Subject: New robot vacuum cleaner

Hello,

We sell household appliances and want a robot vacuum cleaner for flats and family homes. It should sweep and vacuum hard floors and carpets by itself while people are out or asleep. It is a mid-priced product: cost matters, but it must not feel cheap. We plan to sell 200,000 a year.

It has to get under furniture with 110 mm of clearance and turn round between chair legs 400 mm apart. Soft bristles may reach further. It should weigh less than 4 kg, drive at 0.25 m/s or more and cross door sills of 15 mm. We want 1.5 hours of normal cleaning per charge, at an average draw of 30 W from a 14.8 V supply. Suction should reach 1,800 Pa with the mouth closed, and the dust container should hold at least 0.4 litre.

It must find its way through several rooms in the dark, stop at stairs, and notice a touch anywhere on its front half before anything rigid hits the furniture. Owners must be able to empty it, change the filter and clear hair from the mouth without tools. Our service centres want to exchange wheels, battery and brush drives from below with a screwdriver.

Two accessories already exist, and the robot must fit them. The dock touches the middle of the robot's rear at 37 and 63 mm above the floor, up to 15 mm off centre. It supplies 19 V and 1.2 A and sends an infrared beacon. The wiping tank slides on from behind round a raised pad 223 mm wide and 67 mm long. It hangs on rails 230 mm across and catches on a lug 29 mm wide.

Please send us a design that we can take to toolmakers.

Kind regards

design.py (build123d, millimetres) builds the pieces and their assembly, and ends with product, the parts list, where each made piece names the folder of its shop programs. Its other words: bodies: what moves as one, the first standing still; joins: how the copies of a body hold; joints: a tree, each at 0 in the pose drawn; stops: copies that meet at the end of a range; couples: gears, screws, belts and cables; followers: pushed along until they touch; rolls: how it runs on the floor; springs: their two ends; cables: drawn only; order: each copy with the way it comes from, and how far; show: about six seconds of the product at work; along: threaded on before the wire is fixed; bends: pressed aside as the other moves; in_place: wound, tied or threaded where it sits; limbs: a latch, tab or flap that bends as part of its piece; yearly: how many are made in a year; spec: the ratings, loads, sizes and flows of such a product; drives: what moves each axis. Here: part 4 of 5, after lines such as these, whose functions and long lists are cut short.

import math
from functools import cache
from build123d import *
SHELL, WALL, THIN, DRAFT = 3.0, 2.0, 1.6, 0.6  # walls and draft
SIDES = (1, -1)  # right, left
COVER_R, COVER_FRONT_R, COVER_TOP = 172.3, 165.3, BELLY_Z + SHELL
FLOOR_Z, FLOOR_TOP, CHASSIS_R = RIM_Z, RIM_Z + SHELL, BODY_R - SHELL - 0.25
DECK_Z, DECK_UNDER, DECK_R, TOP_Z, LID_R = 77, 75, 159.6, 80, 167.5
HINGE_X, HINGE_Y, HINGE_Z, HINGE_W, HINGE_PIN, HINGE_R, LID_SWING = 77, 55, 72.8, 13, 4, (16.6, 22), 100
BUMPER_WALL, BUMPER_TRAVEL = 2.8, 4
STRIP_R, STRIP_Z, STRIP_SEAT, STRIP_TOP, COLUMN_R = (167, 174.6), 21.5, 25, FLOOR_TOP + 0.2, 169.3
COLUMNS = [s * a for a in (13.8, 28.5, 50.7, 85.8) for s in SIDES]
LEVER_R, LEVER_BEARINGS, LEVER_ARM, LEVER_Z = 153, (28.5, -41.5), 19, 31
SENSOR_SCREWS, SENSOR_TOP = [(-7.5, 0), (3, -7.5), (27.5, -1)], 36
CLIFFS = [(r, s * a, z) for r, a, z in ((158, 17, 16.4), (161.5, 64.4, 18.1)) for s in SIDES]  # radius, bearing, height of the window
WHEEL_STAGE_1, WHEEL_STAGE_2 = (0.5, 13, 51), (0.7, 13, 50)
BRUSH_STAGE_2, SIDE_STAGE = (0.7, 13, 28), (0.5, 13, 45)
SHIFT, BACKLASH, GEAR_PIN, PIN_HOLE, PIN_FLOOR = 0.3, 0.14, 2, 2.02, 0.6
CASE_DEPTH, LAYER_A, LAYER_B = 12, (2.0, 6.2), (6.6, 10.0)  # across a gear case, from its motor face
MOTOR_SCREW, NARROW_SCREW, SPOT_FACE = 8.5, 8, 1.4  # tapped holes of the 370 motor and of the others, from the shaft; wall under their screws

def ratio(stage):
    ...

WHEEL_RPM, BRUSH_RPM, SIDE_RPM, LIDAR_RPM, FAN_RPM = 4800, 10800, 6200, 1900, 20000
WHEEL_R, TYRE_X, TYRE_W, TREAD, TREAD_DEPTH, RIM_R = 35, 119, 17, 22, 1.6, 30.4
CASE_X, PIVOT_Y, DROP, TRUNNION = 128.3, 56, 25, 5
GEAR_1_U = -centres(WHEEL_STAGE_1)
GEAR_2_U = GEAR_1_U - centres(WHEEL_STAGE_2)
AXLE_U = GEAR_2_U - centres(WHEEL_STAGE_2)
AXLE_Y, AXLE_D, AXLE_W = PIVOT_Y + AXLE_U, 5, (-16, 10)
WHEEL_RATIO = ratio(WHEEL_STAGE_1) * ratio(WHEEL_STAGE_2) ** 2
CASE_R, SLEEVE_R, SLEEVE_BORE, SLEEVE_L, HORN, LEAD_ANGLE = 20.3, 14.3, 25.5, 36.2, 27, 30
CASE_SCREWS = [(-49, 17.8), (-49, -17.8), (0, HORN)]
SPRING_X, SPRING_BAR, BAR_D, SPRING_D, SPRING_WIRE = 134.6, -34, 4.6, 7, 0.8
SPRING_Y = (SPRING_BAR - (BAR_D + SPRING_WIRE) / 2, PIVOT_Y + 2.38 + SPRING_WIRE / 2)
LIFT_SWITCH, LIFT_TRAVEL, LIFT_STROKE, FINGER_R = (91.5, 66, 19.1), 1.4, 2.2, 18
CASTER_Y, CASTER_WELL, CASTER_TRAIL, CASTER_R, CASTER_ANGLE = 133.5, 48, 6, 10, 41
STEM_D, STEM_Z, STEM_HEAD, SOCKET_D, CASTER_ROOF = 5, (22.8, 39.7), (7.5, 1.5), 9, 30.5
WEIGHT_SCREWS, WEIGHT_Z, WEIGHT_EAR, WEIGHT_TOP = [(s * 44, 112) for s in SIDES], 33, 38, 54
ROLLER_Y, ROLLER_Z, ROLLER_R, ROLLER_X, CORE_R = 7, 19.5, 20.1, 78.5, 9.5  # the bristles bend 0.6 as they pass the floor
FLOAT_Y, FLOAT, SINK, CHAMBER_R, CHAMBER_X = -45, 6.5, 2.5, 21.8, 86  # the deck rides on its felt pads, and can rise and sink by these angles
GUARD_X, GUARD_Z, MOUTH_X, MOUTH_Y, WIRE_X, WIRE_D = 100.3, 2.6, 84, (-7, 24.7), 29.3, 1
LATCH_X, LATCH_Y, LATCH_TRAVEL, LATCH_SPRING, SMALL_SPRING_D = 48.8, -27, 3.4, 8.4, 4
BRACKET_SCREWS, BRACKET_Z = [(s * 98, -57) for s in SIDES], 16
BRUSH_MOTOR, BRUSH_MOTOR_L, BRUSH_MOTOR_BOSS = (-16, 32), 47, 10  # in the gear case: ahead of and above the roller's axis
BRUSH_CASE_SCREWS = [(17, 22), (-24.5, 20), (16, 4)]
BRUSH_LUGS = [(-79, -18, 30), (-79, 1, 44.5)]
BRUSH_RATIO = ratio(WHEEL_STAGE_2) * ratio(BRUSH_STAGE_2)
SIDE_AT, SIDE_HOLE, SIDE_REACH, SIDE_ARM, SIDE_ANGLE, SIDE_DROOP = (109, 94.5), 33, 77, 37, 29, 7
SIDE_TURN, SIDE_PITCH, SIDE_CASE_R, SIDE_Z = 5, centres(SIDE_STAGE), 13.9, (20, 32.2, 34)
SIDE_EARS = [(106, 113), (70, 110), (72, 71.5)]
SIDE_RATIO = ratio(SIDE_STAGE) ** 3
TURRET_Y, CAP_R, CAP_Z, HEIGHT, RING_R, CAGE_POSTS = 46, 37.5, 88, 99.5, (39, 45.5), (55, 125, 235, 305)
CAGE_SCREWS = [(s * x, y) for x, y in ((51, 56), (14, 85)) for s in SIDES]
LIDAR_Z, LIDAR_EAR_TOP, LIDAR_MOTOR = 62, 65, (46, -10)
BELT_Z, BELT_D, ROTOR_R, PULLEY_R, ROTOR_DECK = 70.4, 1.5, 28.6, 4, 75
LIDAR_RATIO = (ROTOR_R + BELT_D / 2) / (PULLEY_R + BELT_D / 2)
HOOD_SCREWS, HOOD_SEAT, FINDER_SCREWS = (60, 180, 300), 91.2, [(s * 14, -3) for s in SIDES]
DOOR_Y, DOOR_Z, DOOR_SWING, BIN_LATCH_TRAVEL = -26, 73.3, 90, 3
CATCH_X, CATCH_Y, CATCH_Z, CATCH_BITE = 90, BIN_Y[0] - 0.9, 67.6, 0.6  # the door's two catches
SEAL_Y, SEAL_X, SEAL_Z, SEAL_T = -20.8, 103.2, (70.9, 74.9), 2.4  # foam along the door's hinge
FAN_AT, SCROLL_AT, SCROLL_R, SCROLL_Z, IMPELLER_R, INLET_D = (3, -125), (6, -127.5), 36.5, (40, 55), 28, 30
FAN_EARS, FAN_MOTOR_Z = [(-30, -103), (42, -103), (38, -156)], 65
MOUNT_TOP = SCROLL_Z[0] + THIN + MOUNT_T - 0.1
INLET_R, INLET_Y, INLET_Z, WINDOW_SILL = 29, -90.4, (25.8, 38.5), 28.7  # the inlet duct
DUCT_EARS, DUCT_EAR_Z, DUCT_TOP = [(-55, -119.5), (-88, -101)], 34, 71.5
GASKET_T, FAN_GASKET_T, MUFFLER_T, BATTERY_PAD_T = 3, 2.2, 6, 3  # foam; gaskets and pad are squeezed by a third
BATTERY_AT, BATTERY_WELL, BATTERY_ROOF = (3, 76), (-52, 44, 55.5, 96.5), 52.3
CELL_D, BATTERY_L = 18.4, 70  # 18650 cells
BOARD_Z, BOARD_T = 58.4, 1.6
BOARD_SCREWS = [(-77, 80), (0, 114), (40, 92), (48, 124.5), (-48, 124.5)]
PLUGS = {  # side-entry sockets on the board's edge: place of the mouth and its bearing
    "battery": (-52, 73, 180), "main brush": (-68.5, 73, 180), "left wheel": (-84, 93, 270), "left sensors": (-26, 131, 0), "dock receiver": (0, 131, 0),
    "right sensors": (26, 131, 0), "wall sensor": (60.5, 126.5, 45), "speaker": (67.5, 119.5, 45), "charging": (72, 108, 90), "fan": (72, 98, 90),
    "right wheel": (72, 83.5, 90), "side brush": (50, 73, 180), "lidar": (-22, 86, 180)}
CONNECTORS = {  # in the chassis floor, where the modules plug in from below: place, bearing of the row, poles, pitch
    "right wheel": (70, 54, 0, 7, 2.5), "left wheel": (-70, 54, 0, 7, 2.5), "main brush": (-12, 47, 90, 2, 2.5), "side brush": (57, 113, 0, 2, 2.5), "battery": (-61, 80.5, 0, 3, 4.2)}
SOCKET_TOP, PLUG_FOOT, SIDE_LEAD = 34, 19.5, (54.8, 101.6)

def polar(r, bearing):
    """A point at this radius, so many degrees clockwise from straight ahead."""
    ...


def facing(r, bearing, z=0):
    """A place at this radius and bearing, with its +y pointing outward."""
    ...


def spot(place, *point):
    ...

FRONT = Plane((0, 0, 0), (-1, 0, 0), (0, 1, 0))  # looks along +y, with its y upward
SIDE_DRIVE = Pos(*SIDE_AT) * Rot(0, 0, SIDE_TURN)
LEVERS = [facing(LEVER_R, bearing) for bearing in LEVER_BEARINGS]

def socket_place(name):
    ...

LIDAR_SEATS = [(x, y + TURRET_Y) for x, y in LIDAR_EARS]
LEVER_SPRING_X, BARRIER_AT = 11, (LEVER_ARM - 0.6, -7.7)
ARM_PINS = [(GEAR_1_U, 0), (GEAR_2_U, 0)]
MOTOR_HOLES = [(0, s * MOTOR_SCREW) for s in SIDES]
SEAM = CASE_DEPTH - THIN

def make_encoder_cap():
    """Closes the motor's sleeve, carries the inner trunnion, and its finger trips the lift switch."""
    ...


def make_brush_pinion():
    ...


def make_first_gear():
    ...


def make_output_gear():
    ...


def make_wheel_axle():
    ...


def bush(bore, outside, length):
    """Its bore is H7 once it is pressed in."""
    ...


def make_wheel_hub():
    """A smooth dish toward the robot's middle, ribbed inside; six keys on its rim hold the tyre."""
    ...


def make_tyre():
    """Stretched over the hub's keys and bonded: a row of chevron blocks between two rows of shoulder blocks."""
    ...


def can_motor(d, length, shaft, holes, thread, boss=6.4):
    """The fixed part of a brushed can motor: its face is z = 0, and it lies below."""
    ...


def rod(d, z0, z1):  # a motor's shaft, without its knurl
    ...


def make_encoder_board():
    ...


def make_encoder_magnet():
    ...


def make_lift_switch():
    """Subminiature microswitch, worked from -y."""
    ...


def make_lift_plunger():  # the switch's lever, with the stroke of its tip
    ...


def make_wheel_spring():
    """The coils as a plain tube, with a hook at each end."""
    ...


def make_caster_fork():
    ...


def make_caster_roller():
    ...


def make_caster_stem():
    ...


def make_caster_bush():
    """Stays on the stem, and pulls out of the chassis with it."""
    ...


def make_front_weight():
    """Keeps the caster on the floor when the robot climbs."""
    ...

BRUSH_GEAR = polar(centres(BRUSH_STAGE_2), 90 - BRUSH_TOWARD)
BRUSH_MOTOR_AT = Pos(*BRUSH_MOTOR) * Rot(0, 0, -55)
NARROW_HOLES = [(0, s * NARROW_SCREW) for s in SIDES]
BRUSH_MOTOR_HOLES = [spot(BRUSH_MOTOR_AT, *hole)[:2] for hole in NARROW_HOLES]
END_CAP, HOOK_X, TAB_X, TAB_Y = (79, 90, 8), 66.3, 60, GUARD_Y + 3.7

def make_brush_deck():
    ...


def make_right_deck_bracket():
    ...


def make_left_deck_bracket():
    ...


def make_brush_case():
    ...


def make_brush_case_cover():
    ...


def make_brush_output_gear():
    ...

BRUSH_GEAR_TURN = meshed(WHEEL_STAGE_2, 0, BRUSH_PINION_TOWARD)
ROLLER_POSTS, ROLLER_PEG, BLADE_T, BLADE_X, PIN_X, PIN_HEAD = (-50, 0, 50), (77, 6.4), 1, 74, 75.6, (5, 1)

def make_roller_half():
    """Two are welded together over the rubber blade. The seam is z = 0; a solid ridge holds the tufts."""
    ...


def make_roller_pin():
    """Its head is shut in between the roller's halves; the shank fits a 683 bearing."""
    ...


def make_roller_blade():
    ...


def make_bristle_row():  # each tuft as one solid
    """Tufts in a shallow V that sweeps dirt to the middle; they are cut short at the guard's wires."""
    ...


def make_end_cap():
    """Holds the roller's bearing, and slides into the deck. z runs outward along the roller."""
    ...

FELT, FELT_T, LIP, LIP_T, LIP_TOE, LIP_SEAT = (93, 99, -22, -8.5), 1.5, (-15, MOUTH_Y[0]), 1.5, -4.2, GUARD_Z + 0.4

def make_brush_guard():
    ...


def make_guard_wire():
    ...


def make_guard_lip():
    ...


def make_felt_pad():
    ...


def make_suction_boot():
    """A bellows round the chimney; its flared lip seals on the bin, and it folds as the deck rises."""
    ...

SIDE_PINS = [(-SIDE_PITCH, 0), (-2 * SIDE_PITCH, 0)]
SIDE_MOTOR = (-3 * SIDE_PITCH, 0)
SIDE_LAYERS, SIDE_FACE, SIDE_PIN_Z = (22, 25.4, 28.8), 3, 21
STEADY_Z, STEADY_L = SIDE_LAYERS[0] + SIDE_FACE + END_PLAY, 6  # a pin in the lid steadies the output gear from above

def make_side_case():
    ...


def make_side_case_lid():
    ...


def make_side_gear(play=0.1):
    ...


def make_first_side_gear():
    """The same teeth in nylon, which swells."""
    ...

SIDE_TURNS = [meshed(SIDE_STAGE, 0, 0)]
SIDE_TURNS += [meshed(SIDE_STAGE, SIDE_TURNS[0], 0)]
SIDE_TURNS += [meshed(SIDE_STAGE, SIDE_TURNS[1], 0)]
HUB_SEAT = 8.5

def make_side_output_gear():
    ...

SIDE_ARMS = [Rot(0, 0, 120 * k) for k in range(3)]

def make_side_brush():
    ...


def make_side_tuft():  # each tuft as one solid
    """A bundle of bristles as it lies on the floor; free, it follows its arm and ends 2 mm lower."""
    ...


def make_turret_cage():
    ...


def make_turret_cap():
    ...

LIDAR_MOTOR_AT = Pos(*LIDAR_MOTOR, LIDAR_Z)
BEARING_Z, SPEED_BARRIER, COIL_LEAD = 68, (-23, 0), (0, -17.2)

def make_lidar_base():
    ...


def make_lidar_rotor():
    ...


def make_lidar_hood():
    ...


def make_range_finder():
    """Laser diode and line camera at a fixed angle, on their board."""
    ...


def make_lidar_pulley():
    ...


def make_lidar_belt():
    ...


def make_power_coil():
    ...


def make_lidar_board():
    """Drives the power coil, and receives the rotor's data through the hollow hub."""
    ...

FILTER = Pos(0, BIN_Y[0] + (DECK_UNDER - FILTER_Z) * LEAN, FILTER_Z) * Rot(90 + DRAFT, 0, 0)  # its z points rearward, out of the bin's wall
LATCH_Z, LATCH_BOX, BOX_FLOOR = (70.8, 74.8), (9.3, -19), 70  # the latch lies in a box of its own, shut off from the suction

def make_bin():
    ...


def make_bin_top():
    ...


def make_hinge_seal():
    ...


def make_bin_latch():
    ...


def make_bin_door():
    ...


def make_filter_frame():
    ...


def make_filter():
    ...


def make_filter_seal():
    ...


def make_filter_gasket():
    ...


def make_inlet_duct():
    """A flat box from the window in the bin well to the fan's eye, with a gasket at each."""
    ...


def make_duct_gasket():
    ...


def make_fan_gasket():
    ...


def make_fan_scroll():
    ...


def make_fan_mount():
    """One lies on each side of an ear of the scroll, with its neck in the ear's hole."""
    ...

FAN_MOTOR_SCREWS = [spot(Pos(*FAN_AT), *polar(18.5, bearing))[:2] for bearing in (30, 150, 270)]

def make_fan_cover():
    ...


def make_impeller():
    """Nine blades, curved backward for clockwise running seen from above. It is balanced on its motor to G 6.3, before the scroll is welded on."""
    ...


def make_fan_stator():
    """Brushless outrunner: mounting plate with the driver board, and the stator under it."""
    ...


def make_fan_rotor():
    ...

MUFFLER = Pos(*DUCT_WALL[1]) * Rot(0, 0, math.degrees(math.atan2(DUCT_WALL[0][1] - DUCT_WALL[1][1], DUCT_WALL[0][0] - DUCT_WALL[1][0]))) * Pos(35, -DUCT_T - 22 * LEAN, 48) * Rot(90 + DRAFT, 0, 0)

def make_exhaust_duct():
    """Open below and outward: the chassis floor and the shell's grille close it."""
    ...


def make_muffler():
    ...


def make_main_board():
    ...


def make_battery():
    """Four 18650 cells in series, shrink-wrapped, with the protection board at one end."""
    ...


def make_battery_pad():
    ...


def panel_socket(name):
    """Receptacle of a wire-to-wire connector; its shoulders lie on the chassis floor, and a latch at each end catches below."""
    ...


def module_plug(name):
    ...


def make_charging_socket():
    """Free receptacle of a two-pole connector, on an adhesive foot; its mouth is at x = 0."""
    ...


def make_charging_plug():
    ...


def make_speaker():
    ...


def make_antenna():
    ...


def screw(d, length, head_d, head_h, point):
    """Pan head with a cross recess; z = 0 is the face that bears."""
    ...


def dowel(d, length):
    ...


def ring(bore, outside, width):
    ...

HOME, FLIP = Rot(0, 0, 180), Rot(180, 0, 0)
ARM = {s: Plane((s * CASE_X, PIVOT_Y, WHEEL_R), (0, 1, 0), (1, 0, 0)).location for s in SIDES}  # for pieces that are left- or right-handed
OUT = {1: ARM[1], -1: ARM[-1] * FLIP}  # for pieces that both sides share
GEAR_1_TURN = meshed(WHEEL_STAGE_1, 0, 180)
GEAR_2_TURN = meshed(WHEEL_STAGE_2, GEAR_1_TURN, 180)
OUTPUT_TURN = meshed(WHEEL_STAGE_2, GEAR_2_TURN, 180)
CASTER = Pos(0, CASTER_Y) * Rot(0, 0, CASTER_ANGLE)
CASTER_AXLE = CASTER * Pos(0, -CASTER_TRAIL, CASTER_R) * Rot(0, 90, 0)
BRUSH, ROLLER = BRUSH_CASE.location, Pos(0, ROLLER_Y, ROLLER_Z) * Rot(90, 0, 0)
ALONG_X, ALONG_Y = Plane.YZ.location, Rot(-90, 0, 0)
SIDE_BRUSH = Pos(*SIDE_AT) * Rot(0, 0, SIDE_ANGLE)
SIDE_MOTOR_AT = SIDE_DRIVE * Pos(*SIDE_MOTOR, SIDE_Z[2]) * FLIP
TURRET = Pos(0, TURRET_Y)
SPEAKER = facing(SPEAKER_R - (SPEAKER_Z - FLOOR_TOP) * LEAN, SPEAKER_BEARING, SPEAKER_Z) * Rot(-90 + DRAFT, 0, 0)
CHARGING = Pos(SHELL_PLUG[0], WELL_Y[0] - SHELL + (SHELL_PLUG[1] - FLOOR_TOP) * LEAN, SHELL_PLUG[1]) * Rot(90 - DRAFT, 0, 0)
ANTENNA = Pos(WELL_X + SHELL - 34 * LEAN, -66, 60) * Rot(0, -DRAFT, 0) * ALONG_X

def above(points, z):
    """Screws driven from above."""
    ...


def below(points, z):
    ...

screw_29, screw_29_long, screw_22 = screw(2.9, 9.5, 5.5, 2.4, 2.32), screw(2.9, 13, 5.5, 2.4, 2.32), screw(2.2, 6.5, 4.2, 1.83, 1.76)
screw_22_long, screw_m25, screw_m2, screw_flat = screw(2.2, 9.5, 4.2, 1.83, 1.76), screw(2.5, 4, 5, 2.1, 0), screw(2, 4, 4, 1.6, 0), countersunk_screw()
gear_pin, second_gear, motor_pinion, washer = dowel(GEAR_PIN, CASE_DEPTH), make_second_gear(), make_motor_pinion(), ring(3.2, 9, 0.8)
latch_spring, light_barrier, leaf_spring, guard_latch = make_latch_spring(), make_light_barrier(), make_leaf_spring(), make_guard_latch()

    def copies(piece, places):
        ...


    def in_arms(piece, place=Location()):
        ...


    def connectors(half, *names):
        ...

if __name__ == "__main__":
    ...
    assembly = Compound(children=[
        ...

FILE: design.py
        *copies(screw_22, [ARM[s] * Pos(u, v, s * CASE_DEPTH) * (Location() if s > 0 else FLIP) for s in SIDES for u, v in CASE_SCREWS]),  # Gear cover screw
        *copies(make_encoder_cap(), [ARM[1] * Pos(0, 0, -SLEEVE_L), ARM[-1] * Pos(0, 0, SLEEVE_L) * Rot(0, 180, 0)]),  # Encoder cap
        *in_arms(can_motor(24.4, 30.8, 2, MOTOR_SCREW, 2.5)),  # Wheel motor
        *in_arms(rod(2, -35.3, LAYER_A[1])),  # Wheel motor shaft
        *copies(screw_m25, [OUT[s] * Pos(*hole, SPOT_FACE) for s in SIDES for hole in MOTOR_HOLES]),  # Wheel motor screw
        *in_arms(make_encoder_board()),  # Encoder board
        *in_arms(make_encoder_magnet()),  # Encoder magnet
        *in_arms(motor_pinion, Pos(0, 0, LAYER_A[0])),  # Motor pinion
        *in_arms(make_first_gear(), Pos(GEAR_1_U, 0) * Rot(0, 0, GEAR_1_TURN)),  # First gear
        *in_arms(second_gear, Pos(GEAR_2_U, 0) * Rot(0, 0, GEAR_2_TURN)),  # Second gear
        *in_arms(make_output_gear(), Pos(AXLE_U, 0) * Rot(0, 0, OUTPUT_TURN)),  # Output gear
        *copies(gear_pin, [OUT[s] * Pos(*pin, PIN_FLOOR) for s in SIDES for pin in ARM_PINS]),  # Gear pin
        *in_arms(bush(AXLE_D, 8, 10), Pos(AXLE_U, 0, -8.4)),  # Axle bush
        *in_arms(make_wheel_axle(), Pos(AXLE_U, 0)),  # Wheel axle
        *in_arms(make_wheel_hub(), Pos(AXLE_U, 0)),  # Wheel hub
        *in_arms(make_tyre(), Pos(AXLE_U, 0)),  # Tyre
        *copies(make_wheel_spring(), [Pos(s * SPRING_X, SPRING_Y[0], WHEEL_R + HORN) * ALONG_Y * Rot(0, 0, 90) for s in SIDES]),  # Wheel spring
        *copies(make_lift_switch(), [Pos(s * LIFT_SWITCH[0], *LIFT_SWITCH[1:]) for s in SIDES]),  # Lift switch
        *copies(make_lift_plunger(), [Pos(s * LIFT_SWITCH[0], *LIFT_SWITCH[1:]) for s in SIDES]),  # Lift switch plunger
        CASTER * make_caster_fork(),  # Caster fork-1
        CASTER * make_caster_stem(),  # Caster stem-1
        CASTER * make_caster_bush(),  # Caster bush-1
        CASTER_AXLE * make_caster_roller(),  # Caster roller-1
        CASTER_AXLE * Pos(0, 0, -15) * dowel(3, 30),  # Caster axle-1
        Location() * make_front_weight(),  # Front weight-1
        *copies(washer, above(WEIGHT_SCREWS, WEIGHT_EAR)),  # Weight washer
        *copies(screw_29_long, above(WEIGHT_SCREWS, WEIGHT_EAR + 0.8)),  # Weight screw
        Location() * make_brush_deck(),  # Brush deck-1
        Location() * make_right_deck_bracket(),  # Right deck bracket-1
        Location() * make_left_deck_bracket(),  # Left deck bracket-1
        *copies(screw_29, below(BRACKET_SCREWS, BRACKET_Z)),  # Bracket screw
        Location() * make_suction_boot(),  # Suction boot-1
        BRUSH * make_brush_case(),  # Brush gear case-1
        BRUSH * make_brush_case_cover(),  # Brush gear cover-1
        *copies(screw_22, [BRUSH * Pos(u, v, CASE_DEPTH) for u, v in BRUSH_CASE_SCREWS] + [Pos(x, y, z + 2) for x, y, z in BRUSH_LUGS]),  # Brush case screw
        BRUSH * BRUSH_MOTOR_AT * can_motor(27.7, BRUSH_MOTOR_L, 2.3, NARROW_SCREW, 2.5, BRUSH_MOTOR_BOSS),  # Brush motor-1
        BRUSH * BRUSH_MOTOR_AT * rod(2.3, 1 - BRUSH_MOTOR_L, SEAM - 0.3),  # Brush motor shaft-1
        *copies(screw_m25, [BRUSH * Pos(*hole, SPOT_FACE) for hole in BRUSH_MOTOR_HOLES]),  # Brush motor screw
        BRUSH * Pos(*BRUSH_MOTOR, SEAM - 4.5) * make_brush_pinion(),  # Brush pinion-1
        BRUSH * Pos(*BRUSH_GEAR) * Rot(0, 0, BRUSH_GEAR_TURN) * second_gear,  # Second gear-3
        BRUSH * Pos(*BRUSH_GEAR, PIN_FLOOR) * gear_pin,  # Gear pin-5
        BRUSH * make_brush_output_gear(),  # Brush output gear-1
        BRUSH * Pos(0, 0, -4.9) * bush(10, 13, 6.5),  # Brush bush-1
        *copies(make_roller_half(), [ROLLER, ROLLER * FLIP]),  # Roller half
        ROLLER * make_roller_blade(),  # Roller blade-1
        *copies(make_bristle_row(), [ROLLER, ROLLER * FLIP]),  # Bristle row
        ROLLER * Pos(PIN_X, 0, 0) * ALONG_X * make_roller_pin(),  # Roller pin-1
        ROLLER * Pos(END_CAP[0], 0, 0) * ALONG_X * make_end_cap(),  # Roller end cap-1
        ROLLER * Pos(END_CAP[0] + 1, 0, 0) * ALONG_X * ring(3, 4.3, 3),  # Roller bearing inner ring-1
        ROLLER * Pos(END_CAP[0] + 1, 0, 0) * ALONG_X * ring(4.4, 7, 3),  # Roller bearing outer ring-1
        Location() * make_brush_guard(),  # Brush guard-1
        *copies(guard_latch, [Pos(s * LATCH_X, LATCH_Y) * Rot(0, 0, 90 - 90 * s) * Plane.XZ.location for s in SIDES]),  # Guard latch
        *copies(latch_spring, [Pos(s * LATCH_X, LATCH_Y, 6.3) * Rot(0, -90 * s, 0) for s in SIDES]),  # Latch spring
        *copies(make_guard_wire(), [Pos(s * WIRE_X, 0) for s in SIDES]),  # Guard wire
        Location() * make_guard_lip(),  # Guard lip-1
        *copies(make_felt_pad(), [Pos(s * (FELT[0] + FELT[1]) / 2, 0) for s in SIDES]),  # Felt pad
        SIDE_DRIVE * make_side_case(),  # Side gear case-1
        SIDE_DRIVE * make_side_case_lid(),  # Side gear lid-1
        *copies(screw_29, below(SIDE_EARS, FLOOR_Z - WALL)),  # Side drive screw
        SIDE_MOTOR_AT * can_motor(24.4, 18.5, 2, NARROW_SCREW, 2),  # Side motor-1
        SIDE_MOTOR_AT * rod(2, -17.5, LAYER_A[1]),  # Side motor shaft-1
        *copies(screw_m2, [SIDE_MOTOR_AT * Pos(*hole, SIDE_Z[2] - SIDE_Z[1]) for hole in NARROW_HOLES]),  # Side motor screw
        SIDE_MOTOR_AT * Pos(0, 0, LAYER_A[0]) * motor_pinion,  # Motor pinion-3
        SIDE_DRIVE * Pos(*SIDE_PINS[1], SIDE_LAYERS[1]) * Rot(0, 0, SIDE_TURNS[0]) * make_first_side_gear(),  # First side gear-1
        SIDE_DRIVE * Pos(*SIDE_PINS[0], SIDE_LAYERS[0]) * Rot(0, 0, SIDE_TURNS[1]) * make_side_gear(),  # Side gear-1
        *copies(gear_pin, [SIDE_DRIVE * Pos(*pin, SIDE_PIN_Z) for pin in SIDE_PINS]),  # Gear pin
        SIDE_DRIVE * Pos(0, 0, STEADY_Z - STEADY_L / 2) * dowel(GEAR_PIN, STEADY_L),  # Steady pin-1
        SIDE_DRIVE * Pos(0, 0, 13.6) * bush(6, 8, 8),  # Side bush-1
        SIDE_BRUSH * make_side_output_gear(),  # Side output gear-1
        SIDE_BRUSH * make_side_brush(),  # Side brush-1
        *copies(make_side_tuft(), [SIDE_BRUSH * place for place in SIDE_ARMS]),  # Side bristles
        Pos(*SIDE_AT, HUB_SEAT - THIN) * FLIP * screw_22,  # Side brush screw-1
        TURRET * make_turret_cage(),  # Turret cage-1
        TURRET * make_turret_cap(),  # Turret cap-1
        *copies(screw_flat, above(CAGE_SCREWS, DECK_Z)),  # Cage screw
        TURRET * make_lidar_base(),  # Lidar base-1
        *copies(screw_29, above(LIDAR_SEATS, LIDAR_EAR_TOP)),  # Lidar screw
        TURRET * Pos(0, 0, LIDAR_Z) * make_lidar_board(),  # Lidar board-1
        TURRET * Pos(0, 0, BEARING_Z) * ring(17, 19.9, 5),  # Lidar bearing inner ring-1
        TURRET * Pos(0, 0, BEARING_Z) * ring(20, 26, 5),  # Lidar bearing outer ring-1
        TURRET * make_lidar_rotor(),  # Lidar rotor-1
        TURRET * make_lidar_hood(),  # Lidar hood-1
        TURRET * make_range_finder(),  # Laser range finder-1
        *copies(screw_22, [TURRET * place for place in above(FINDER_SCREWS, 81.8) + above([polar(24.5, bearing) for bearing in HOOD_SCREWS], HOOD_SEAT)]),  # Rotor screw
        *copies(make_power_coil(), [TURRET * Pos(0, 0, z) for z in (LIDAR_Z + WALL, BEARING_Z)]),  # Power coil
        TURRET * Pos(*SPEED_BARRIER, LIDAR_Z + WALL) * light_barrier,  # Speed light barrier-1
        TURRET * LIDAR_MOTOR_AT * can_motor(24.4, 12.3, 2, NARROW_SCREW, 2),  # Lidar motor-1
        TURRET * LIDAR_MOTOR_AT * rod(2, -11.5, BELT_Z + 2.3 - LIDAR_Z),  # Lidar motor shaft-1
        *copies(screw_m2, [TURRET * LIDAR_MOTOR_AT * Pos(*hole, WALL) for hole in NARROW_HOLES]),  # Lidar motor screw
        TURRET * Pos(*LIDAR_MOTOR, BELT_Z) * make_lidar_pulley(),  # Lidar pulley-1
        TURRET * Pos(0, 0, BELT_Z) * make_lidar_belt(),  # Lidar belt-1
        Location() * make_bin(),  # Dust bin-1
        Location() * make_bin_top(),  # Bin top-1
        Location() * make_bin_door(),  # Bin door-1
        Location() * make_bin_latch(),  # Bin latch-1
        Pos(0, SEAL_Y - SEAL_T) * FRONT.location * make_hinge_seal(),  # Hinge seal-1
        Pos(0, LATCH_BOX[1], sum(LATCH_Z) / 2) * ALONG_Y * latch_spring,  # Latch spring-5
        FILTER * make_filter_frame(),  # Filter frame-1
        FILTER * make_filter(),  # Pleated filter-1
        FILTER * Pos(0, 0, 1.4) * make_filter_gasket(),  # Filter gasket-1
        FILTER * Pos(0, 0, -SEAL_T) * make_filter_seal(),  # Filter seal-1
        Location() * make_inlet_duct(),  # Inlet duct-1
        Pos(0, INLET_Y) * FRONT.location * make_duct_gasket(),  # Duct gasket-1
        Pos(*FAN_AT, INLET_Z[1]) * make_fan_gasket(),  # Fan gasket-1
        Location() * make_fan_scroll(),  # Fan scroll-1
        Location() * make_fan_cover(),  # Fan cover-1
        Pos(*FAN_AT) * make_impeller(),  # Impeller-1
        Pos(*FAN_AT) * make_fan_stator(),  # Fan motor-1
        Pos(*FAN_AT) * make_fan_rotor(),  # Fan motor rotor-1
        *copies(screw_22, above(FAN_MOTOR_SCREWS, FAN_MOTOR_Z + 1.6)),  # Fan motor screw
        *copies(make_fan_mount(), above(FAN_EARS, SCROLL_Z[0]) + below(FAN_EARS, SCROLL_Z[0] + THIN)),  # Fan mount
        *copies(washer, above(FAN_EARS, MOUNT_TOP)),  # Fan washer
        *copies(screw(2.9, 16, 5.5, 2.4, 2.32), above(FAN_EARS, MOUNT_TOP + 0.8)),  # Fan screw
        Location() * make_exhaust_duct(),  # Exhaust duct-1
        MUFFLER * make_muffler(),  # Muffler foam-1
        *copies(screw_29, above(DUCT_EARS, DUCT_EAR_Z + WALL)),  # Duct screw
        Pos(0, 0, BOARD_Z) * make_main_board(),  # Main board-1
        *copies(screw_29, above(BOARD_SCREWS, BOARD_Z + BOARD_T)),  # Board screw
        Pos(*BATTERY_AT, COVER_TOP) * make_battery(),  # Battery-1
        Pos(*BATTERY_AT, BATTERY_ROOF - BATTERY_PAD_T) * make_battery_pad(),  # Battery pad-1
        *connectors(panel_socket, "right wheel", "left wheel"),  # Wheel socket
        *connectors(module_plug, "right wheel", "left wheel"),  # Wheel plug
        *connectors(panel_socket, "main brush", "side brush"),  # Brush socket
        *connectors(module_plug, "main brush", "side brush"),  # Brush plug
        *connectors(panel_socket, "battery"),  # Battery socket
        *connectors(module_plug, "battery"),  # Battery plug
        CHARGING * make_charging_socket(),  # Charging socket-1
        CHARGING * make_charging_plug(),  # Charging plug-1
        SPEAKER * make_speaker(),  # Speaker-1
        ANTENNA * make_antenna(),  # Antenna-1
    ])
    assembly.location = HOME


# The product
WHITE, GREY, BLACK, ROSE = "#f1f0ed plastic", "#a9aaa8 plastic", "#1a1a1b plastic", "#c98f80 paint"
NATURAL, SMOKE = "#e9e4d4 plastic", "#6b655f clear"
HANDS = {"right": 1, "left": 2}
UP, DOWN, AHEAD, ASTERN, RIGHT, LEFT = [0, 0, 1], [0, 0, -1], [0, 1, 0], [0, -1, 0], [1, 0, 0], [-1, 0, 0]


def home(point):
    """A point or a direction of the robot, as it stands."""
    return [round(value, 4) for value in spot(HOME, *point)]


def made(material, finish, *names, **words):
    return {name: {"folder": name.lower().replace(" ", "_"), "material": material, "finish": finish, **words} for name in names}


def bought(what, *names, **words):
    return {name: {"bought": what, **words} for name in names}


def motor(name, what, grams, holes, thread, pitch):
    """A can motor: its case with two tapped holes, and its shaft."""
    tapped = [{"male": False, "d": thread, "pitch": pitch, "from": [0, s * holes, 0], "to": [0, s * holes, -3.5]} for s in SIDES]
    return {**bought(what, name, material="steel", finish="zinc steel", grams=grams, threads=tapped),
            **bought(what, f"{name} shaft", material="steel", finish="steel")}


def run(name, first, last=None):
    """The copies first to last of a piece; with one number, so many."""
    return [f"{name}-{k}" for k in (range(first, last + 1) if last else range(1, first + 1))]


def one(*names, copy=1):
    return [f"{name}-{copy}" for name in names]


def hinge(name, on, at, axis, **words):
    return {"name": name, "type": "hinge", "on": on, "moves": name, "at": home(at), "axis": home(axis), **words}


def slide(name, on, at, axis, travel, **words):
    return {"name": name, "type": "slide", "on": on, "moves": name, "at": home(at), "axis": home(axis), "range": [0, travel], **words}


def stop(joint, at, *between):
    return {"joint": joint, "at": at, "between": list(between)}


def mesh(follows, drive, stage, *between):
    return {"follows": follows, "drive": drive, "ratio": -ratio(stage), "between": list(between)}


def speed(rpm, reduction=1):
    """Degrees a second, after the gearing."""
    return round(6 * rpm / reduction)


def spring_between(copy, body, start, other, end):
    return {"copy": copy, "from": [body, home(start)], "to": [other, home(end)]}


def put(names, way=UP, travel=40, **words):
    return {"put": names.split(", ") if isinstance(names, str) else names, "from": home(way), "travel": travel, **words}


def group(name, first, *steps):
    return {"group": name, "steps": [{"put": first.split(", ")}, *steps]}


def heading(place, axis=(0, 0, 1)):
    return list(Vector(spot(place, *axis)) - place.position)


def leads(d, colours, *points, row=None):
    """Cores that run side by side through these points, at first along row; a point on a moving body is (body, x, y, z)."""
    bodies, places = [point[0] if len(point) == 4 else "frame" for point in points], [Vector(*point[-3:]) for point in points]
    ways = [(b - a).normalized() for a, b in zip(places, places[1:])]
    ways = [ways[0], *((a + b).normalized() for a, b in zip(ways, ways[1:])), ways[-1]]
    sides, side = [], Vector(row) if row else ways[0].cross(Vector(0, 0.01, 1))
    for way in ways:
        sides.append(side := (side - way * side.dot(way)).normalized())
    cores = colours.split()
    return [{"d": d, "finish": f"{colour} plastic", "through": [[body, home(place + side * d * (k - (len(cores) - 1) / 2)), home(way)] for body, place, side, way in zip(bodies, places, sides, ways)]}
            for k, colour in enumerate(cores)]


def plug(name, aside=0, out=3, deep=2):
    """Where a cable leaves its socket on the main board, and a point straight ahead of it."""
    x, y, bearing = PLUGS[name]
    return [spot(Pos(x, y, BOARD_Z + BOARD_T + 2.4) * Rot(0, 0, -bearing), aside, ahead, 0) for ahead in (-deep, out)]


def socket_end(name):
    """Where the harness comes down into a socket in the chassis floor."""
    return [(*CONNECTORS[name][:2], z) for z in (SOCKET_TOP + 3, SOCKET_TOP)]


def plug_end(name, along=0):
    """Where a module's lead leaves its plug."""
    return [spot(socket_place(name), 0, along, z) for z in (PLUG_FOOT, PLUG_FOOT - 1)]


def round_the_rim(z):
    return [(x, y, z) for x, y in ((128, 93), (145, 70), (152.6, 50.5), (158.3, 25), (160, 0), (157, -28), (148.8, -58))]


def wheel_module(hand):
    """Bodies, joins, joints, stops, couples, springs, cables and assembly steps of one wheel module."""
    k, side = HANDS[hand], SIDES[HANDS[hand] - 1]
    case, cover, frame = (f"{hand.capitalize()} {name}-1" for name in ("gear case", "gear cover", "wheel frame"))
    cap, can, shaft, board, magnet, small, first, second, output, bearing, axle, hub, tyre, spring, switch, plunger = one(
        "Encoder cap", "Wheel motor", "Wheel motor shaft", "Encoder board", "Encoder magnet", "Motor pinion", "First gear", "Second gear", "Output gear",
        "Axle bush", "Wheel axle", "Wheel hub", "Tyre", "Wheel spring", "Lift switch", "Lift switch plunger", copy=k)
    pins, motor_screws, cover_screws = run("Gear pin", 2 * k - 1, 2 * k), run("Wheel motor screw", 2 * k - 1, 2 * k), run("Gear cover screw", 3 * k - 2, 3 * k)
    arm, wheel, gear_2, gear_1, rotor, lift = (f"{hand} {name}" for name in ("arm", "wheel", "second gear", "first gear", "wheel motor", "lift switch"))
    on_arm = lambda u: (side * CASE_X, PIVOT_Y + u, WHEEL_R)
    outside, inside, x = [side, 0, 0], [-side, 0, 0], side * (CASE_X - SLEEVE_L + 2.3)
    way_down = [(81.5, 83, 59), (81, 78, 49), (76, 66, 43), (71, 56.5, 41)] if side > 0 else [(-93, 89, 61), (-92, 76, 58), (-84.5, 67, 56.8), (-77.5, 66, 51), (-74, 63, 44), (-71, 56.5, 41)]
    leaving = [(arm, x, PIVOT_Y - r * math.sin(math.radians(LEAD_ANGLE)), WHEEL_R - r * math.cos(math.radians(LEAD_ANGLE))) for r in (SLEEVE_R + 1, 10)]
    return {
        "bodies": {arm: [case, cover, cap, can, board, bearing, *pins, *motor_screws, *cover_screws], wheel: [output, axle, hub, tyre],
                   gear_2: [second], gear_1: [first], rotor: [shaft, magnet, small], lift: [plunger]},
        "joins": [[piece, case, "press"] for piece in (cap, bearing)] + [[board, can, "solder"], [magnet, shaft, "press"], [small, shaft, "press"],
                  [output, axle, "press"], [hub, axle, "press"], [tyre, hub, "glue"], [switch, frame, "press"]],
        "joints": [hinge(arm, "frame", on_arm(0), RIGHT, range=[0, DROP], lifted=True), hinge(wheel, arm, (side * TYRE_X, AXLE_Y, WHEEL_R), LEFT),
                   hinge(gear_2, arm, on_arm(GEAR_2_U), LEFT), hinge(gear_1, arm, on_arm(GEAR_1_U), LEFT), hinge(rotor, arm, on_arm(0), LEFT),
                   slide(lift, "frame", (side * LIFT_SWITCH[0], *LIFT_SWITCH[1:]), AHEAD, LIFT_STROKE)],
        "stops": [stop(arm, 0, case, "Chassis-1"), stop(arm, DROP, cover, frame)],
        "couples": [mesh(gear_2, wheel, WHEEL_STAGE_2, second, output), mesh(gear_1, gear_2, WHEEL_STAGE_2, first, second), mesh(rotor, gear_1, WHEEL_STAGE_1, small, first)],
        "followers": [{"joint": lift, "between": [plunger, cap], "toward": -1}],
        "springs": [spring_between(spring, "frame", (side * SPRING_X, SPRING_Y[0], WHEEL_R + HORN), arm, (side * SPRING_X, SPRING_Y[1], WHEEL_R + HORN))],
        "drives": [{"joint": wheel, "by": [can, shaft], "rated": 0.15, "peak": 0.6, "speed": speed(WHEEL_RPM, WHEEL_RATIO)}],
        "cables": [*leads(1, "red blue orange green black yellow black", *plug(wheel), *way_down, *socket_end(wheel)),
                   *leads(0.9, "red blue orange green black", *plug_end(wheel, -2.5), (side * 73, 50, 15.6), (side * 80, 49.5, 15), (side * 90, 49, 15.5), (x - side * 0.8, 48.2, 18.4), *leaving, row=AHEAD),
                   *leads(0.9, "yellow black", *plug_end(wheel, 6.25), (side * 72, 61, 15.6), (side * 78, 70, 15.3), (side * 84, 76, 16.5), (side * 90, 76, 18.6), (side * LIFT_SWITCH[0], LIFT_SWITCH[1] + 6.5, LIFT_SWITCH[2]))],
        "order": [group(f"{hand} motor", f"{can}, {shaft}", put([board], inside), put([magnet], inside)),
                  group(f"{hand} axle", axle, put([output], outside)),
                  group(f"{hand} wheel", hub, put([tyre], outside)),
                  group(f"{hand} arm", case, put([bearing], inside), put(pins, outside), put([f"@{hand} motor"], inside, 60), put(motor_screws, outside), put([small], outside),
                        put([f"@{hand} axle"], outside), put([first], outside), put([second], outside), put([cover], outside), put(cover_screws, outside),
                        put([cap], inside), put([f"@{hand} wheel"], inside, 60)),
                  group(f"{hand} wheel module", frame, put([f"@{hand} arm"], UP, 90), put([spring], UP), put([switch, plunger], DOWN)),
                  put([f"@{hand} wheel module"], DOWN, 90), put(run("Wheel frame screw", 3 * k - 2, 3 * k), DOWN), put(f"Wheel plug-{k}", DOWN)]}


def wheels(word):
    return [item for hand in HANDS for item in wheel_module(hand)[word]]

def sensor_leads(hand):
    """Two cliff sensors and the bumper's light barrier on this side."""
    k, side = HANDS[hand] - 1, SIDES[HANDS[hand] - 1]
    (front_x, front_y, front_z), (outer_x, outer_y, outer_z) = (spot(facing(*CLIFFS[n]), 0, 0, 18) for n in (k, k + 2))
    x, y, z = spot(LEVERS[k], *BARRIER_AT, SENSOR_TOP)
    name = f"{hand} sensors"
    cores = "red grey white black"  # supply, emitter, signal, ground; each core has a contact of its own in the 12-pole plug
    return [*leads(0.6, cores, *plug(name, -5 * side), (side * 24, 143, 61), (side * 36, 150, 58), (front_x - side, front_y, 50), (front_x, front_y, 42), (front_x, front_y, front_z)),
            *leads(0.6, cores, *plug(name), (side * 29, 142, 64), (side * 44, 147, 65), (side * 76, 134, 56), (side * 110, 112, 50), (side * 136, 86, 50), (outer_x, outer_y + 1.5, 44),
                   (outer_x, outer_y, outer_z + 2), (outer_x, outer_y, outer_z)),
            *leads(0.6, cores, *plug(name, 5 * side), (side * 34, 141.5, 61), (side * 44, 145.5, 60), (side * 66, 136, 54), (x - 3 * side, y + 2, 47), (x, y, 41), (x, y, z))]


SOCKETS, MODULE_PLUGS = ([*run(f"Wheel {half}", 2), *run(f"Brush {half}", 2), f"Battery {half}-1"] for half in ("socket", "plug"))
CATCH_SWING = 6
SIDE_AXES = [spot(SIDE_DRIVE, *point, FLOOR_TOP) for point in (*SIDE_PINS, SIDE_MOTOR)]
LEVER_WAYS = [heading(place, (0, -1, 0)) for place in LEVERS]
BRUSH_MOTOR_TAIL = spot(BRUSH * Pos(*BRUSH_MOTOR), 0, 5, -BRUSH_MOTOR_L)
SIDE_MOTOR_TAIL = spot(SIDE_MOTOR_AT, -3, 3, -18.5)

product = {
    "name": "360 S7 robot vacuum cleaner",
    "yearly": 200000,
    "pieces": {
        **made("ABS", WHITE, "Chassis", "Bottom cover", "Upper shell", "Front plate", "Lid", "Hinge keeper", "Bumper", "Bumper strip", "Turret cage", "Turret cap", "Cleaning tool", "Exhaust duct"),
        **made("PC", "#d4d3d0 plastic", "Hinge arm"),
        **made("ABS", ROSE, "Rear trim", "Front trim"),
        **made("ABS", GREY, "Brush guard", "Right deck bracket", "Left deck bracket", "Roller end cap", "Filter frame"),
        **made("ABS", BLACK, "Right wheel frame", "Left wheel frame", "Right gear case", "Left gear case", "Right gear cover", "Left gear cover", "Encoder cap", "Wheel hub",
               "Brush deck", "Brush gear case", "Brush gear cover", "Roller half", "Side gear case", "Side gear lid", "Bumper sensor housing", "Cliff housing", "Inlet duct"),
        **made("PC", BLACK, "Lidar base", "Lidar rotor", "Lidar hood"),
        **made("PC", SMOKE, "Dust bin", "Bin top", "Bin door", "Bin latch"),
        **made("PC", "#15100f plastic", "Front window", "Side window", "Cliff window"),
        **made("acetal (POM)", NATURAL, "Motor pinion", "Second gear", "Side gear", "Caster bush"),
        **made("acetal (POM)", BLACK, "Bumper lever", "Lidar pulley", "Caster roller"),
        **made("acetal (POM)", GREY, "Guard latch"),
        **made("PA6", NATURAL, "First gear", "Output gear", "Brush pinion", "Brush output gear", "First side gear", "Side output gear"),
        **made("PA6", BLACK, "Caster fork"),
        **made("PBT-GF30", BLACK, "Impeller", "Fan scroll", "Fan cover"),
        **made("TPU", WHITE, "Side brush"),
        **made("TPE", "#232120 rubber", "Tyre", "Suction boot"),
        **made("silicone", WHITE, "Keypad", "Fan mount"),
        **made("rubber", "#202226 rubber", "Roller blade"),
        **made("rubber EPDM", "#202226 rubber", "Guard lip"),
        **made("foam", "#2b2b2b foam", "Filter gasket", "Filter seal", "Hinge seal", "Duct gasket", "Fan gasket", "Muffler foam", "Battery pad"),
        **made("felt", "#4a4744 felt", "Felt pad"),
        **made("brass C260", "nickel", "Charging contact"),
        **made("stainless spring steel 301", "stainless steel", "Leaf spring", flexible=True),
        **made("stainless steel 304", "stainless steel", "Guard wire", "Wheel axle", "Roller pin"),
        **made("stainless steel 420", "stainless steel", "Tool blade"),
        **made("cold-heading steel C10C", "nickel", "Caster stem"),
        **made("cast iron", "black paint", "Front weight"),
        **made("spring steel", "steel", "Wheel spring"),
        **made("stainless steel 304", "stainless steel", "Latch spring"),
        **made("FR4", "green", "Main board"),
        **bought("TAPPING 2.9x9.5", "Shell screw", "Cover screw", "Leaf screw", "Wheel frame screw", "Bracket screw", "Side drive screw", "Lidar screw", "Duct screw", "Board screw"),
        **bought("TAPPING 2.9x13", "Weight screw"), **bought("TAPPING 2.9x16", "Fan screw"),
        **bought("TAPPING 2.2x9.5", "Bumper screw"),
        **bought("TAPPING 2.2x6.5", "Sensor screw", "Receiver screw", "Gear cover screw", "Brush case screw", "Side brush screw", "Rotor screw", "Fan motor screw"),
        **bought("WOOD 3x10", "Rear cover screw", "Keeper screw", "Cage screw"),  # countersunk thread-forming screws for plastics
        **bought("ISO7045 M2.5x4", "Wheel motor screw", "Brush motor screw"),  # all motor screws have a locking patch
        **bought("ISO7045 M2x4", "Side motor screw", "Lidar motor screw"),
        **bought("ISO2338 2x12", "Gear pin"), **bought("ISO2338 2x6", "Steady pin"), **bought("ISO2338 3x30", "Caster axle"),
        **bought("large washer ISO 7093 M3", "Weight washer", "Fan washer", material="steel", finish="zinc steel"),
        **bought("BEARING 6803", "Lidar bearing inner ring", "Lidar bearing outer ring"),
        **bought("BEARING 683", "Roller bearing inner ring", "Roller bearing outer ring"),
        **bought("sintered bronze bush 5 x 8 x 10", "Axle bush", material="sintered bronze", finish="bronze"),
        **bought("sintered bronze bush 10 x 13 x 6.5", "Brush bush", material="sintered bronze", finish="bronze"),
        **bought("sintered bronze bush 6 x 8 x 8", "Side bush", material="sintered bronze", finish="bronze"),
        **motor("Wheel motor", f"DC motor RK-370, 14.4 V 3 W {WHEEL_RPM} rpm, with knurled shaft and suppression capacitor", 52, MOTOR_SCREW, 2.5, 0.45),
        **motor("Brush motor", f"DC motor RS-395, 14.4 V 10 W {BRUSH_RPM} rpm, with knurled shaft, suppression capacitor and PTC thermal protector", 100, NARROW_SCREW, 2.5, 0.45),
        **motor("Side motor", f"DC motor RF-320, 14.4 V 1 W {SIDE_RPM} rpm, with knurled shaft, suppression capacitor and PTC thermal protector", 30, NARROW_SCREW, 2, 0.4),
        **motor("Lidar motor", f"DC motor RF-300, 5 V 0.3 W {LIDAR_RPM} rpm, with knurled shaft and suppression capacitor", 20, NARROW_SCREW, 2, 0.4),
        **bought(f"brushless DC motor with driver and knurled shaft, 14.4 V 18 W {FAN_RPM} rpm", "Fan motor", material="steel", finish="green", grams=38),
        **bought(f"brushless DC motor with driver and knurled shaft, 14.4 V 18 W {FAN_RPM} rpm", "Fan motor rotor", material="steel", finish="zinc steel", grams=22),
        **bought("Hall encoder board for 370 motors, 3.3 V", "Encoder board", material="FR4", finish="green", grams=1.5),
        **bought("encoder magnet, 8 poles, plastic-bonded ferrite 13 x 2.5", "Encoder magnet", material="ferrite", finish="dark grey", grams=1.5),
        **bought("subminiature microswitch with lever, 30 V 0.1 A", "Lift switch", material="PBT", finish=BLACK, grams=0.6),
        **bought("subminiature microswitch with lever, 30 V 0.1 A", "Lift switch plunger", material="PBT", finish="red plastic", grams=0.05),
        **bought("slotted photo-interrupter 3.3 V", "Bumper light barrier", "Speed light barrier", material="PC", finish=BLACK, grams=0.2),
        **bought("infrared reflex sensor module 3.3 V", "Cliff sensor", material="FR4", finish="green", grams=1),
        **bought("infrared receiver module, three eyes, 38 kHz 3.3 V", "Dock receiver", material="ABS", finish=BLACK, grams=5),
        **bought("infrared distance sensor 3.3 V", "Wall sensor", material="ABS", finish=BLACK, grams=4),
        **bought("laser triangulation module 785 nm class 1, 5 V", "Laser range finder", material="aluminium", finish=BLACK, grams=14),
        **bought("wireless power and optical data module 5 V", "Lidar board", material="FR4", finish="green", grams=6),
        **bought("air coil 38 x 29.5 x 2, 5 V", "Power coil", material="copper", finish="copper", grams=4),
        **bought("round silicone belt 1.5 x 195 mm, 50 Shore A", "Lidar belt", material="silicone", finish="black rubber"),  # stretched 10%: 0.35 N a strand, 0.6 N on the motor's shaft
        **bought("nylon bristle tufts", "Side bristles", "Tool bristles", material="nylon bristles", finish="#e6dfcf plastic"),
        **bought("nylon bristle tufts, black", "Bristle row", material="nylon bristles", finish=BLACK),
        **bought("pleated filter paper E12, washable", "Pleated filter", material="paper", finish="white", grams=8),
        **bought("lithium-ion battery 4S 18650, 14.8 V 3.2 Ah, with protection board and thermistor", "Battery", material="battery", finish="#2f62b3 plastic", grams=230),
        **{f"{name} {half}": {"bought": f"wire-to-wire {what}, {CONNECTORS[place][3]} poles at {CONNECTORS[place][4]} mm, keyed, {amps} A", "material": "PA6", "finish": NATURAL}
           for name, place, amps in (("Wheel", "right wheel", 3), ("Brush", "main brush", 3), ("Battery", "battery", 9)) for half, what in (("socket", "panel receptacle"), ("plug", "plug"))},
        **bought("wire-to-wire receptacle with adhesive foot, 2 poles at 2.5 mm, keyed, 3 A", "Charging socket", material="PA6", finish=NATURAL),
        **bought("wire-to-wire plug, 2 poles at 2.5 mm, keyed, 3 A", "Charging plug", material="PA6", finish=NATURAL),
        **bought("speaker 28 mm, 8 ohm 1 W", "Speaker", material="steel", finish=BLACK, grams=7),
        **bought("2.4 GHz film antenna", "Antenna", material="polyimide", finish=BLACK, grams=0.3)},
    "bodies": {
        "frame": ["Chassis-1"],
        **wheel_module("right")["bodies"], **wheel_module("left")["bodies"],
        "caster": one("Caster fork", "Caster stem", "Caster axle"), "caster roller": ["Caster roller-1"],
        "brush deck": [*one("Brush deck", "Suction boot", "Brush gear case", "Brush gear cover", "Brush motor", "Brush bush", "Roller end cap", "Roller bearing outer ring", "Brush guard", "Guard lip"),
                       "Gear pin-5", *run("Brush case screw", 5), *run("Brush motor screw", 2), *run("Guard wire", 2), *run("Felt pad", 2), *run("Latch spring", 3, 4)],
        "main brush": [*one("Brush output gear", "Roller blade", "Roller pin", "Roller bearing inner ring"), *run("Roller half", 2), *run("Bristle row", 2)],
        "brush gear": ["Second gear-3"], "brush motor": one("Brush motor shaft", "Brush pinion"),
        "right guard latch": ["Guard latch-1"], "left guard latch": ["Guard latch-2"],
        "side brush": [*one("Side output gear", "Side brush", "Side brush screw"), *run("Side bristles", 3)],
        "second side gear": ["Side gear-1"], "first side gear": ["First side gear-1"], "side motor": ["Side motor shaft-1", "Motor pinion-3"],
        "lidar": [*one("Lidar rotor", "Lidar hood", "Laser range finder", "Lidar bearing outer ring"), "Power coil-2", *run("Rotor screw", 5)],
        "lidar motor": one("Lidar motor shaft", "Lidar pulley"),
        "fan": one("Impeller", "Fan motor rotor"),
        "lid": ["Lid-1", *run("Hinge arm", 2)],
        "bumper": [*one("Bumper", "Front trim", "Bumper strip", "Front window", "Side window"), *run("Bumper screw", len(COLUMNS))],
        "right bumper lever": ["Bumper lever-1"], "left bumper lever": ["Bumper lever-2"],
        "bin": [*one("Dust bin", "Bin top", "Hinge seal", "Filter frame", "Pleated filter", "Filter gasket", "Filter seal"), "Latch spring-5"], "bin door": ["Bin door-1"], "bin latch": ["Bin latch-1"]},
    "joins": [  # every weld is ultrasonic; foam, felt and antenna are self-adhesive
        *wheels("joins"),
        *[[piece, "Upper shell-1", "press"] for piece in ("Front plate-1", *run("Charging contact", 2))], ["Rear trim-1", "Upper shell-1", "glue"], ["Cleaning tool-1", "Upper shell-1", "snap"],
        *[[piece, "Chassis-1", "press"] for piece in ("Caster bush-1", *run("Cliff housing", 4))],
        *[[socket, "Chassis-1", "snap"] for socket in SOCKETS], *[[*pair, "press"] for pair in zip(MODULE_PLUGS, SOCKETS)],
        *[[piece, "Chassis-1", "glue"] for piece in one("Speaker", "Antenna", "Battery pad", "Charging socket")], ["Charging plug-1", "Charging socket-1", "press"],
        *[[*pair, "glue"] for pair in zip(run("Cliff sensor", 4) + run("Bumper light barrier", 2), run("Cliff housing", 4) + run("Bumper sensor housing", 2))],
        *[[pane, f"Cliff housing-{k // 2 + 1}", "glue"] for k, pane in enumerate(run("Cliff window", 8))],
        *[[arm, "Lid-1", "weld"] for arm in run("Hinge arm", 2)],
        ["Tool blade-1", "Cleaning tool-1", "glue"], ["Tool bristles-1", "Cleaning tool-1", "glue"],
        *[[piece, "Bumper-1", "glue"] for piece in one("Front trim", "Front window", "Side window")],
        ["Caster stem-1", "Caster fork-1", "press"], ["Caster axle-1", "Caster fork-1", "press"],
        ["Suction boot-1", "Brush deck-1", "glue"], ["Brush guard-1", "Brush deck-1", "snap"],  # by two catches in front and the two latches behind
        ["Brush bush-1", "Brush gear case-1", "press"], ["Brush pinion-1", "Brush motor shaft-1", "press"],
        ["Roller half-1", "Roller half-2", "weld"], *[[*pair, "press"] for pair in zip(run("Bristle row", 2), run("Roller half", 2))],  # each tuft is driven into its socket over a wire anchor, which is left out
        ["Roller bearing inner ring-1", "Roller pin-1", "press"], ["Roller bearing outer ring-1", "Roller end cap-1", "press"],
        *[[piece, "Brush guard-1", "glue"] for piece in ("Guard lip-1", *run("Felt pad", 2), *run("Guard wire", 2))],
        ["Side gear lid-1", "Side gear case-1", "weld"], ["Steady pin-1", "Side gear lid-1", "press"], ["Side bush-1", "Side gear case-1", "press"],
        ["Motor pinion-3", "Side motor shaft-1", "press"], *[[tuft, "Side brush-1", "glue"] for tuft in run("Side bristles", 3)],
        ["Turret cap-1", "Turret cage-1", "weld"], *[[piece, "Lidar base-1", "glue"] for piece in one("Lidar board", "Power coil", "Speed light barrier")],
        ["Lidar bearing inner ring-1", "Lidar base-1", "press"], ["Lidar bearing outer ring-1", "Lidar rotor-1", "press"],
        ["Power coil-2", "Lidar rotor-1", "glue"], ["Lidar pulley-1", "Lidar motor shaft-1", "press"],
        ["Bin top-1", "Dust bin-1", "weld"], ["Hinge seal-1", "Bin top-1", "glue"], ["Duct gasket-1", "Inlet duct-1", "glue"],
        ["Filter seal-1", "Dust bin-1", "press"], ["Filter seal-1", "Filter frame-1", "glue"], ["Pleated filter-1", "Filter frame-1", "glue"], ["Filter gasket-1", "Filter frame-1", "glue"],
        ["Fan cover-1", "Fan scroll-1", "weld"], ["Impeller-1", "Fan motor rotor-1", "press"], ["Fan gasket-1", "Inlet duct-1", "glue"], ["Muffler foam-1", "Exhaust duct-1", "glue"]],
    "joints": [
        *wheels("joints"),
        hinge("caster", "frame", (0, CASTER_Y, CASTER_ROOF), UP), hinge("caster roller", "caster", CASTER_AXLE.position, heading(CASTER_AXLE)),
        hinge("brush deck", "frame", (0, FLOAT_Y, ROLLER_Z), RIGHT, range=[-SINK, FLOAT], holds_by="load", lifted=True),
        hinge("main brush", "brush deck", ROLLER.position, LEFT),  # its underside runs rearward, and throws the dirt over the lip
        hinge("brush gear", "brush deck", spot(BRUSH, *BRUSH_GEAR, 6), LEFT), hinge("brush motor", "brush deck", spot(BRUSH, *BRUSH_MOTOR, 0), LEFT),
        *[slide(f"{hand} guard latch", "brush deck", (s * LATCH_X, LATCH_Y, 10), [-s, 0, 0], LATCH_TRAVEL) for hand, s in zip(HANDS, SIDES)],
        hinge("side brush", "frame", (*SIDE_AT, 18), UP),
        *[hinge(name, "frame", at, UP) for name, at in zip(("second side gear", "first side gear", "side motor"), SIDE_AXES)],
        hinge("lidar", "frame", (0, TURRET_Y, BELT_Z), DOWN), hinge("lidar motor", "frame", spot(TURRET, *LIDAR_MOTOR, BELT_Z), DOWN),
        hinge("fan", "frame", (*FAN_AT, SCROLL_Z[1]), DOWN),
        hinge("lid", "frame", (0, HINGE_Y, HINGE_Z), LEFT, range=[0, LID_SWING]),  # its weight keeps it shut; open, it leans on its stops past the centre
        slide("bumper", "frame", (0, COLUMN_R, FLOOR_TOP), ASTERN, BUMPER_TRAVEL),  # it floats as far as BUMPER_MOVES, so a blow on a flank trips that side's lever; only its way astern is listed
        *[hinge(f"{hand} bumper lever", "frame", spot(place, 0, 0, LEVER_Z), DOWN, range=[0, 12]) for hand, place in zip(HANDS, LEVERS)],
        slide("bin", "frame", (0, -42, 50), UP, 70, comes_out=True, holds_by=["Bin latch-1", "Upper shell-1"], after={"lid": LID_SWING, "bin latch": BIN_LATCH_TRAVEL}),
        slide("bin latch", "bin", (0, -10, LATCH_Z[1]), ASTERN, BIN_LATCH_TRAVEL),
        hinge("bin door", "bin", (0, DOOR_Y, DOOR_Z), LEFT, range=[0, DOOR_SWING], holds_by=["Bin door-1", "Dust bin-1"],
              after={"lid": LID_SWING, "bin latch": BIN_LATCH_TRAVEL, "bin": 70, **{f"{hand} door catch": CATCH_SWING for hand in HANDS}})],
    "limbs": [{"name": f"{hand} door catch", "of": "Bin door-1", "box": [[s * CATCH_X - 3, CATCH_Y - 2, CATCH_Z - 3], [s * CATCH_X + 3, CATCH_Y + 1.5, DECK_UNDER - 0.1]],
               "at": home((s * CATCH_X, CATCH_Y - 0.6, DECK_UNDER)), "axis": home(LEFT), "range": [0, CATCH_SWING]} for hand, s in zip(HANDS, SIDES)],
    "stops": [
        *wheels("stops"),
        stop("brush deck", -SINK, "Brush deck-1", "Bottom cover-1"), stop("brush deck", FLOAT, "Brush deck-1", "Upper shell-1"),
        *[stop(f"{hand} guard latch", at, f"Guard latch-{k}", other) for hand, k in HANDS.items() for at, other in ((0, "Brush guard-1"), (LATCH_TRAVEL, "Brush deck-1"))],
        stop("lid", 0, "Lid-1", "Upper shell-1"), stop("lid", LID_SWING, "Hinge arm-1", "Upper shell-1"),
        stop("bumper", 0, "Bumper strip-1", "Chassis-1"), stop("bumper", BUMPER_TRAVEL, "Bumper-1", "Chassis-1"),
        stop("bin", 0, "Dust bin-1", "Chassis-1"), stop("bin door", 0, "Bin door-1", "Dust bin-1"),
        stop("bin latch", 0, "Bin latch-1", "Bin top-1"), stop("bin latch", BIN_LATCH_TRAVEL, "Bin latch-1", "Bin top-1")],
    "couples": [
        *wheels("couples"),
        mesh("brush gear", "main brush", BRUSH_STAGE_2, "Second gear-3", "Brush output gear-1"), mesh("brush motor", "brush gear", WHEEL_STAGE_2, "Brush pinion-1", "Second gear-3"),
        mesh("second side gear", "side brush", SIDE_STAGE, "Side gear-1", "Side output gear-1"), mesh("first side gear", "second side gear", SIDE_STAGE, "First side gear-1", "Side gear-1"),
        mesh("side motor", "first side gear", SIDE_STAGE, "Motor pinion-3", "First side gear-1"),
        {"follows": "lidar motor", "drive": "lidar", "between": ["Lidar pulley-1", "Lidar rotor-1"], "belt": "Lidar belt-1"}],
    "followers": [*wheels("followers"), *[{"joint": f"{hand} bumper lever", "between": [f"Bumper lever-{k}", "Bumper-1"], "toward": -1} for hand, k in HANDS.items()]],
    "bends": [*[[leaf, "Bumper-1"] for leaf in run("Leaf spring", 2)], ["Suction boot-1", "Dust bin-1"], ["Hinge seal-1", "Bin door-1"]],
    "springs": [
        *wheels("springs"),
        *[spring_between(f"Latch spring-{k}", "frame", spot(place, LEVER_SPRING_X, -1.5 - LATCH_SPRING, LEVER_Z), f"{hand} bumper lever", spot(place, LEVER_SPRING_X, -1.5, LEVER_Z))
          for (hand, k), place in zip(HANDS.items(), LEVERS)],
        *[spring_between(f"Latch spring-{k + 2}", "brush deck", (s * (LATCH_X - LATCH_SPRING), LATCH_Y, 6.3), f"{hand} guard latch", (s * LATCH_X, LATCH_Y, 6.3))
          for (hand, k), s in zip(HANDS.items(), SIDES)],
        spring_between("Latch spring-5", "bin", (0, LATCH_BOX[1], sum(LATCH_Z) / 2), "bin latch", (0, LATCH_BOX[1] + LATCH_SPRING, sum(LATCH_Z) / 2))],
    "rolls": {"along": home(AHEAD), "wheels": [["right wheel", "Tyre-1"], ["left wheel", "Tyre-2"]]},
    "drives": [
        *wheels("drives"),
        {"joint": "main brush", "by": ["Brush motor-1", "Brush motor shaft-1"], "rated": 0.05, "peak": 0.15, "speed": speed(BRUSH_RPM, BRUSH_RATIO)},
        {"joint": "side brush", "by": ["Side motor-1", "Side motor shaft-1"], "rated": 0.03, "peak": 0.12, "speed": speed(SIDE_RPM, SIDE_RATIO)},
        {"joint": "lidar", "by": ["Lidar motor-1", "Lidar motor shaft-1"], "rated": 0.004, "peak": 0.012, "speed": speed(LIDAR_RPM, LIDAR_RATIO)},
        {"joint": "fan", "by": ["Fan motor-1", "Fan motor rotor-1"], "rated": 0.008, "peak": 0.02, "speed": speed(FAN_RPM)}],
    # Rails. Battery: 14.8 V (12 to 16.8), 2 A running, 3 A at full suction and 5 A for a moment of stall, through plugs of 9 and 10 A, the pack's protection board and a 5 A fuse.
    #   A main switch (MOSFET) then feeds all loads. The start key closes it, and the controller holds it; open, the pack loses under 0.1 mA.
    #   Dock: 19 V 1.2 A through the rear contacts to a BQ24650 on the pack's side of that switch. It needs no controller: it wakes a flat pack,
    #   holds 1 A and 16.8 V, ends the charge and watches the pack's thermistor.
    #   Logic: 5 V 1 A by a step-down converter from the pack or the dock, and 3.3 V 0.5 A from that, for the motion controller and the Linux module that maps and plans.
    # Loads. Wheel motors: a DRV8870 bridge each, limited to 0.49 A (0.6 N m); motor, Hall encoder and lift switch share the module's plug.
    #   Main brush (0.7 A; cut off at 1.8 A, or after 10 s over 1 A) and side brush (0.1 A; cut off after 2 s over 0.2 A): a low-side MOSFET each, and a PTC in each motor.
    #   The controller reads the current of all four on shunts. Fan (1.4 A): its own driver, fed by a four-core cable with speed command and tacho.
    #   Lidar: switched 5 V, data and the motor's MOSFET in one cable to its board; the rotor is fed through the two coils.
    #   Cliff, bumper, wall and dock sensors: 3.3 V, each to an input of the controller. Speaker: bridge amplifier on 5 V.
    # There are no brakes and no stop button: either key, a dropped wheel, a stall or a cliff signal turns the drives off.
    # Wheel modules, brush drives and battery plug in under the bottom cover; the plugs on the boards are left out
    "cables": [
        *wheels("cables"), *sensor_leads("right"), *sensor_leads("left"),
        *leads(1.7, "red yellow black", *plug("battery", deep=6), (-53, 64, 61.5), (-58.5, 59.5, 57), (-63, 62, 50), (-64, 70, 46), (-61.5, 79, 42), *socket_end("battery")),
        *leads(1.7, "red yellow black", *plug_end("battery"), (-58.5, 80.5, 15.4), (-53, 80.5, 14.8), (-48, 80.5, 17.5), (-45, 78, 26), (-41, 76, 31), (BATTERY_AT[0] - BATTERY_L / 2 - 4, BATTERY_AT[1], 31.6), row=AHEAD),
        *leads(1.3, "red black", *plug("main brush"), (-67, 62, 62.5), (-58, 57, 62), (-48, 52, 58), (-38, 47, 52), (-15, 47, 43), *socket_end("main brush")),
        *leads(1.3, "red black", *plug_end("main brush"), (-12, 44, 15.4), (-12, 38, 15.6), (-13, 33.5, 22), (-18, 33.5, 34), ("brush deck", -27, 30, 47), ("brush deck", -33, 24, 56), ("brush deck", *BRUSH_MOTOR_TAIL)),
        *leads(1, "red black", *plug("side brush", out=1), (50, 67.5, 58.5), (50, 72, 53), (49.5, 96, 48), (50.5, 106, 45.5), (56, 112, 41), *socket_end("side brush")),
        *leads(1, "red black", *plug_end("side brush"), (56.5, 110, 15.6), (55.4, 105, 15.8), (*SIDE_LEAD, 21), (*SIDE_LEAD, 30), (*SIDE_LEAD, 48), (57, 97, 55), (61, 90.5, 55.4), SIDE_MOTOR_TAIL),
        *leads(0.7, "blue red red white black", *plug("lidar", out=1), (-21, 79, 60), (-22, 70, 57), (-24, 56, 56.5), (-20, 42, 55), (-6, 36, 54), (8, 41, 54.5), (2, 54, 56), (-8, 63, 56.5),
               (-4, 73, 57), (6, 74.5, 57.5), (11, 70, 58.5), (12, 65.5, 59)),  # 150 long: the scanner is plugged in while it is held above the deck
        *leads(0.9, "red black", (19.5, 36, 59), (22, 36, 59), (27, 36, 54), (31, 36, 47.5), (38, 36, 47), spot(TURRET * LIDAR_MOTOR_AT, -4, 0, -12.3)),
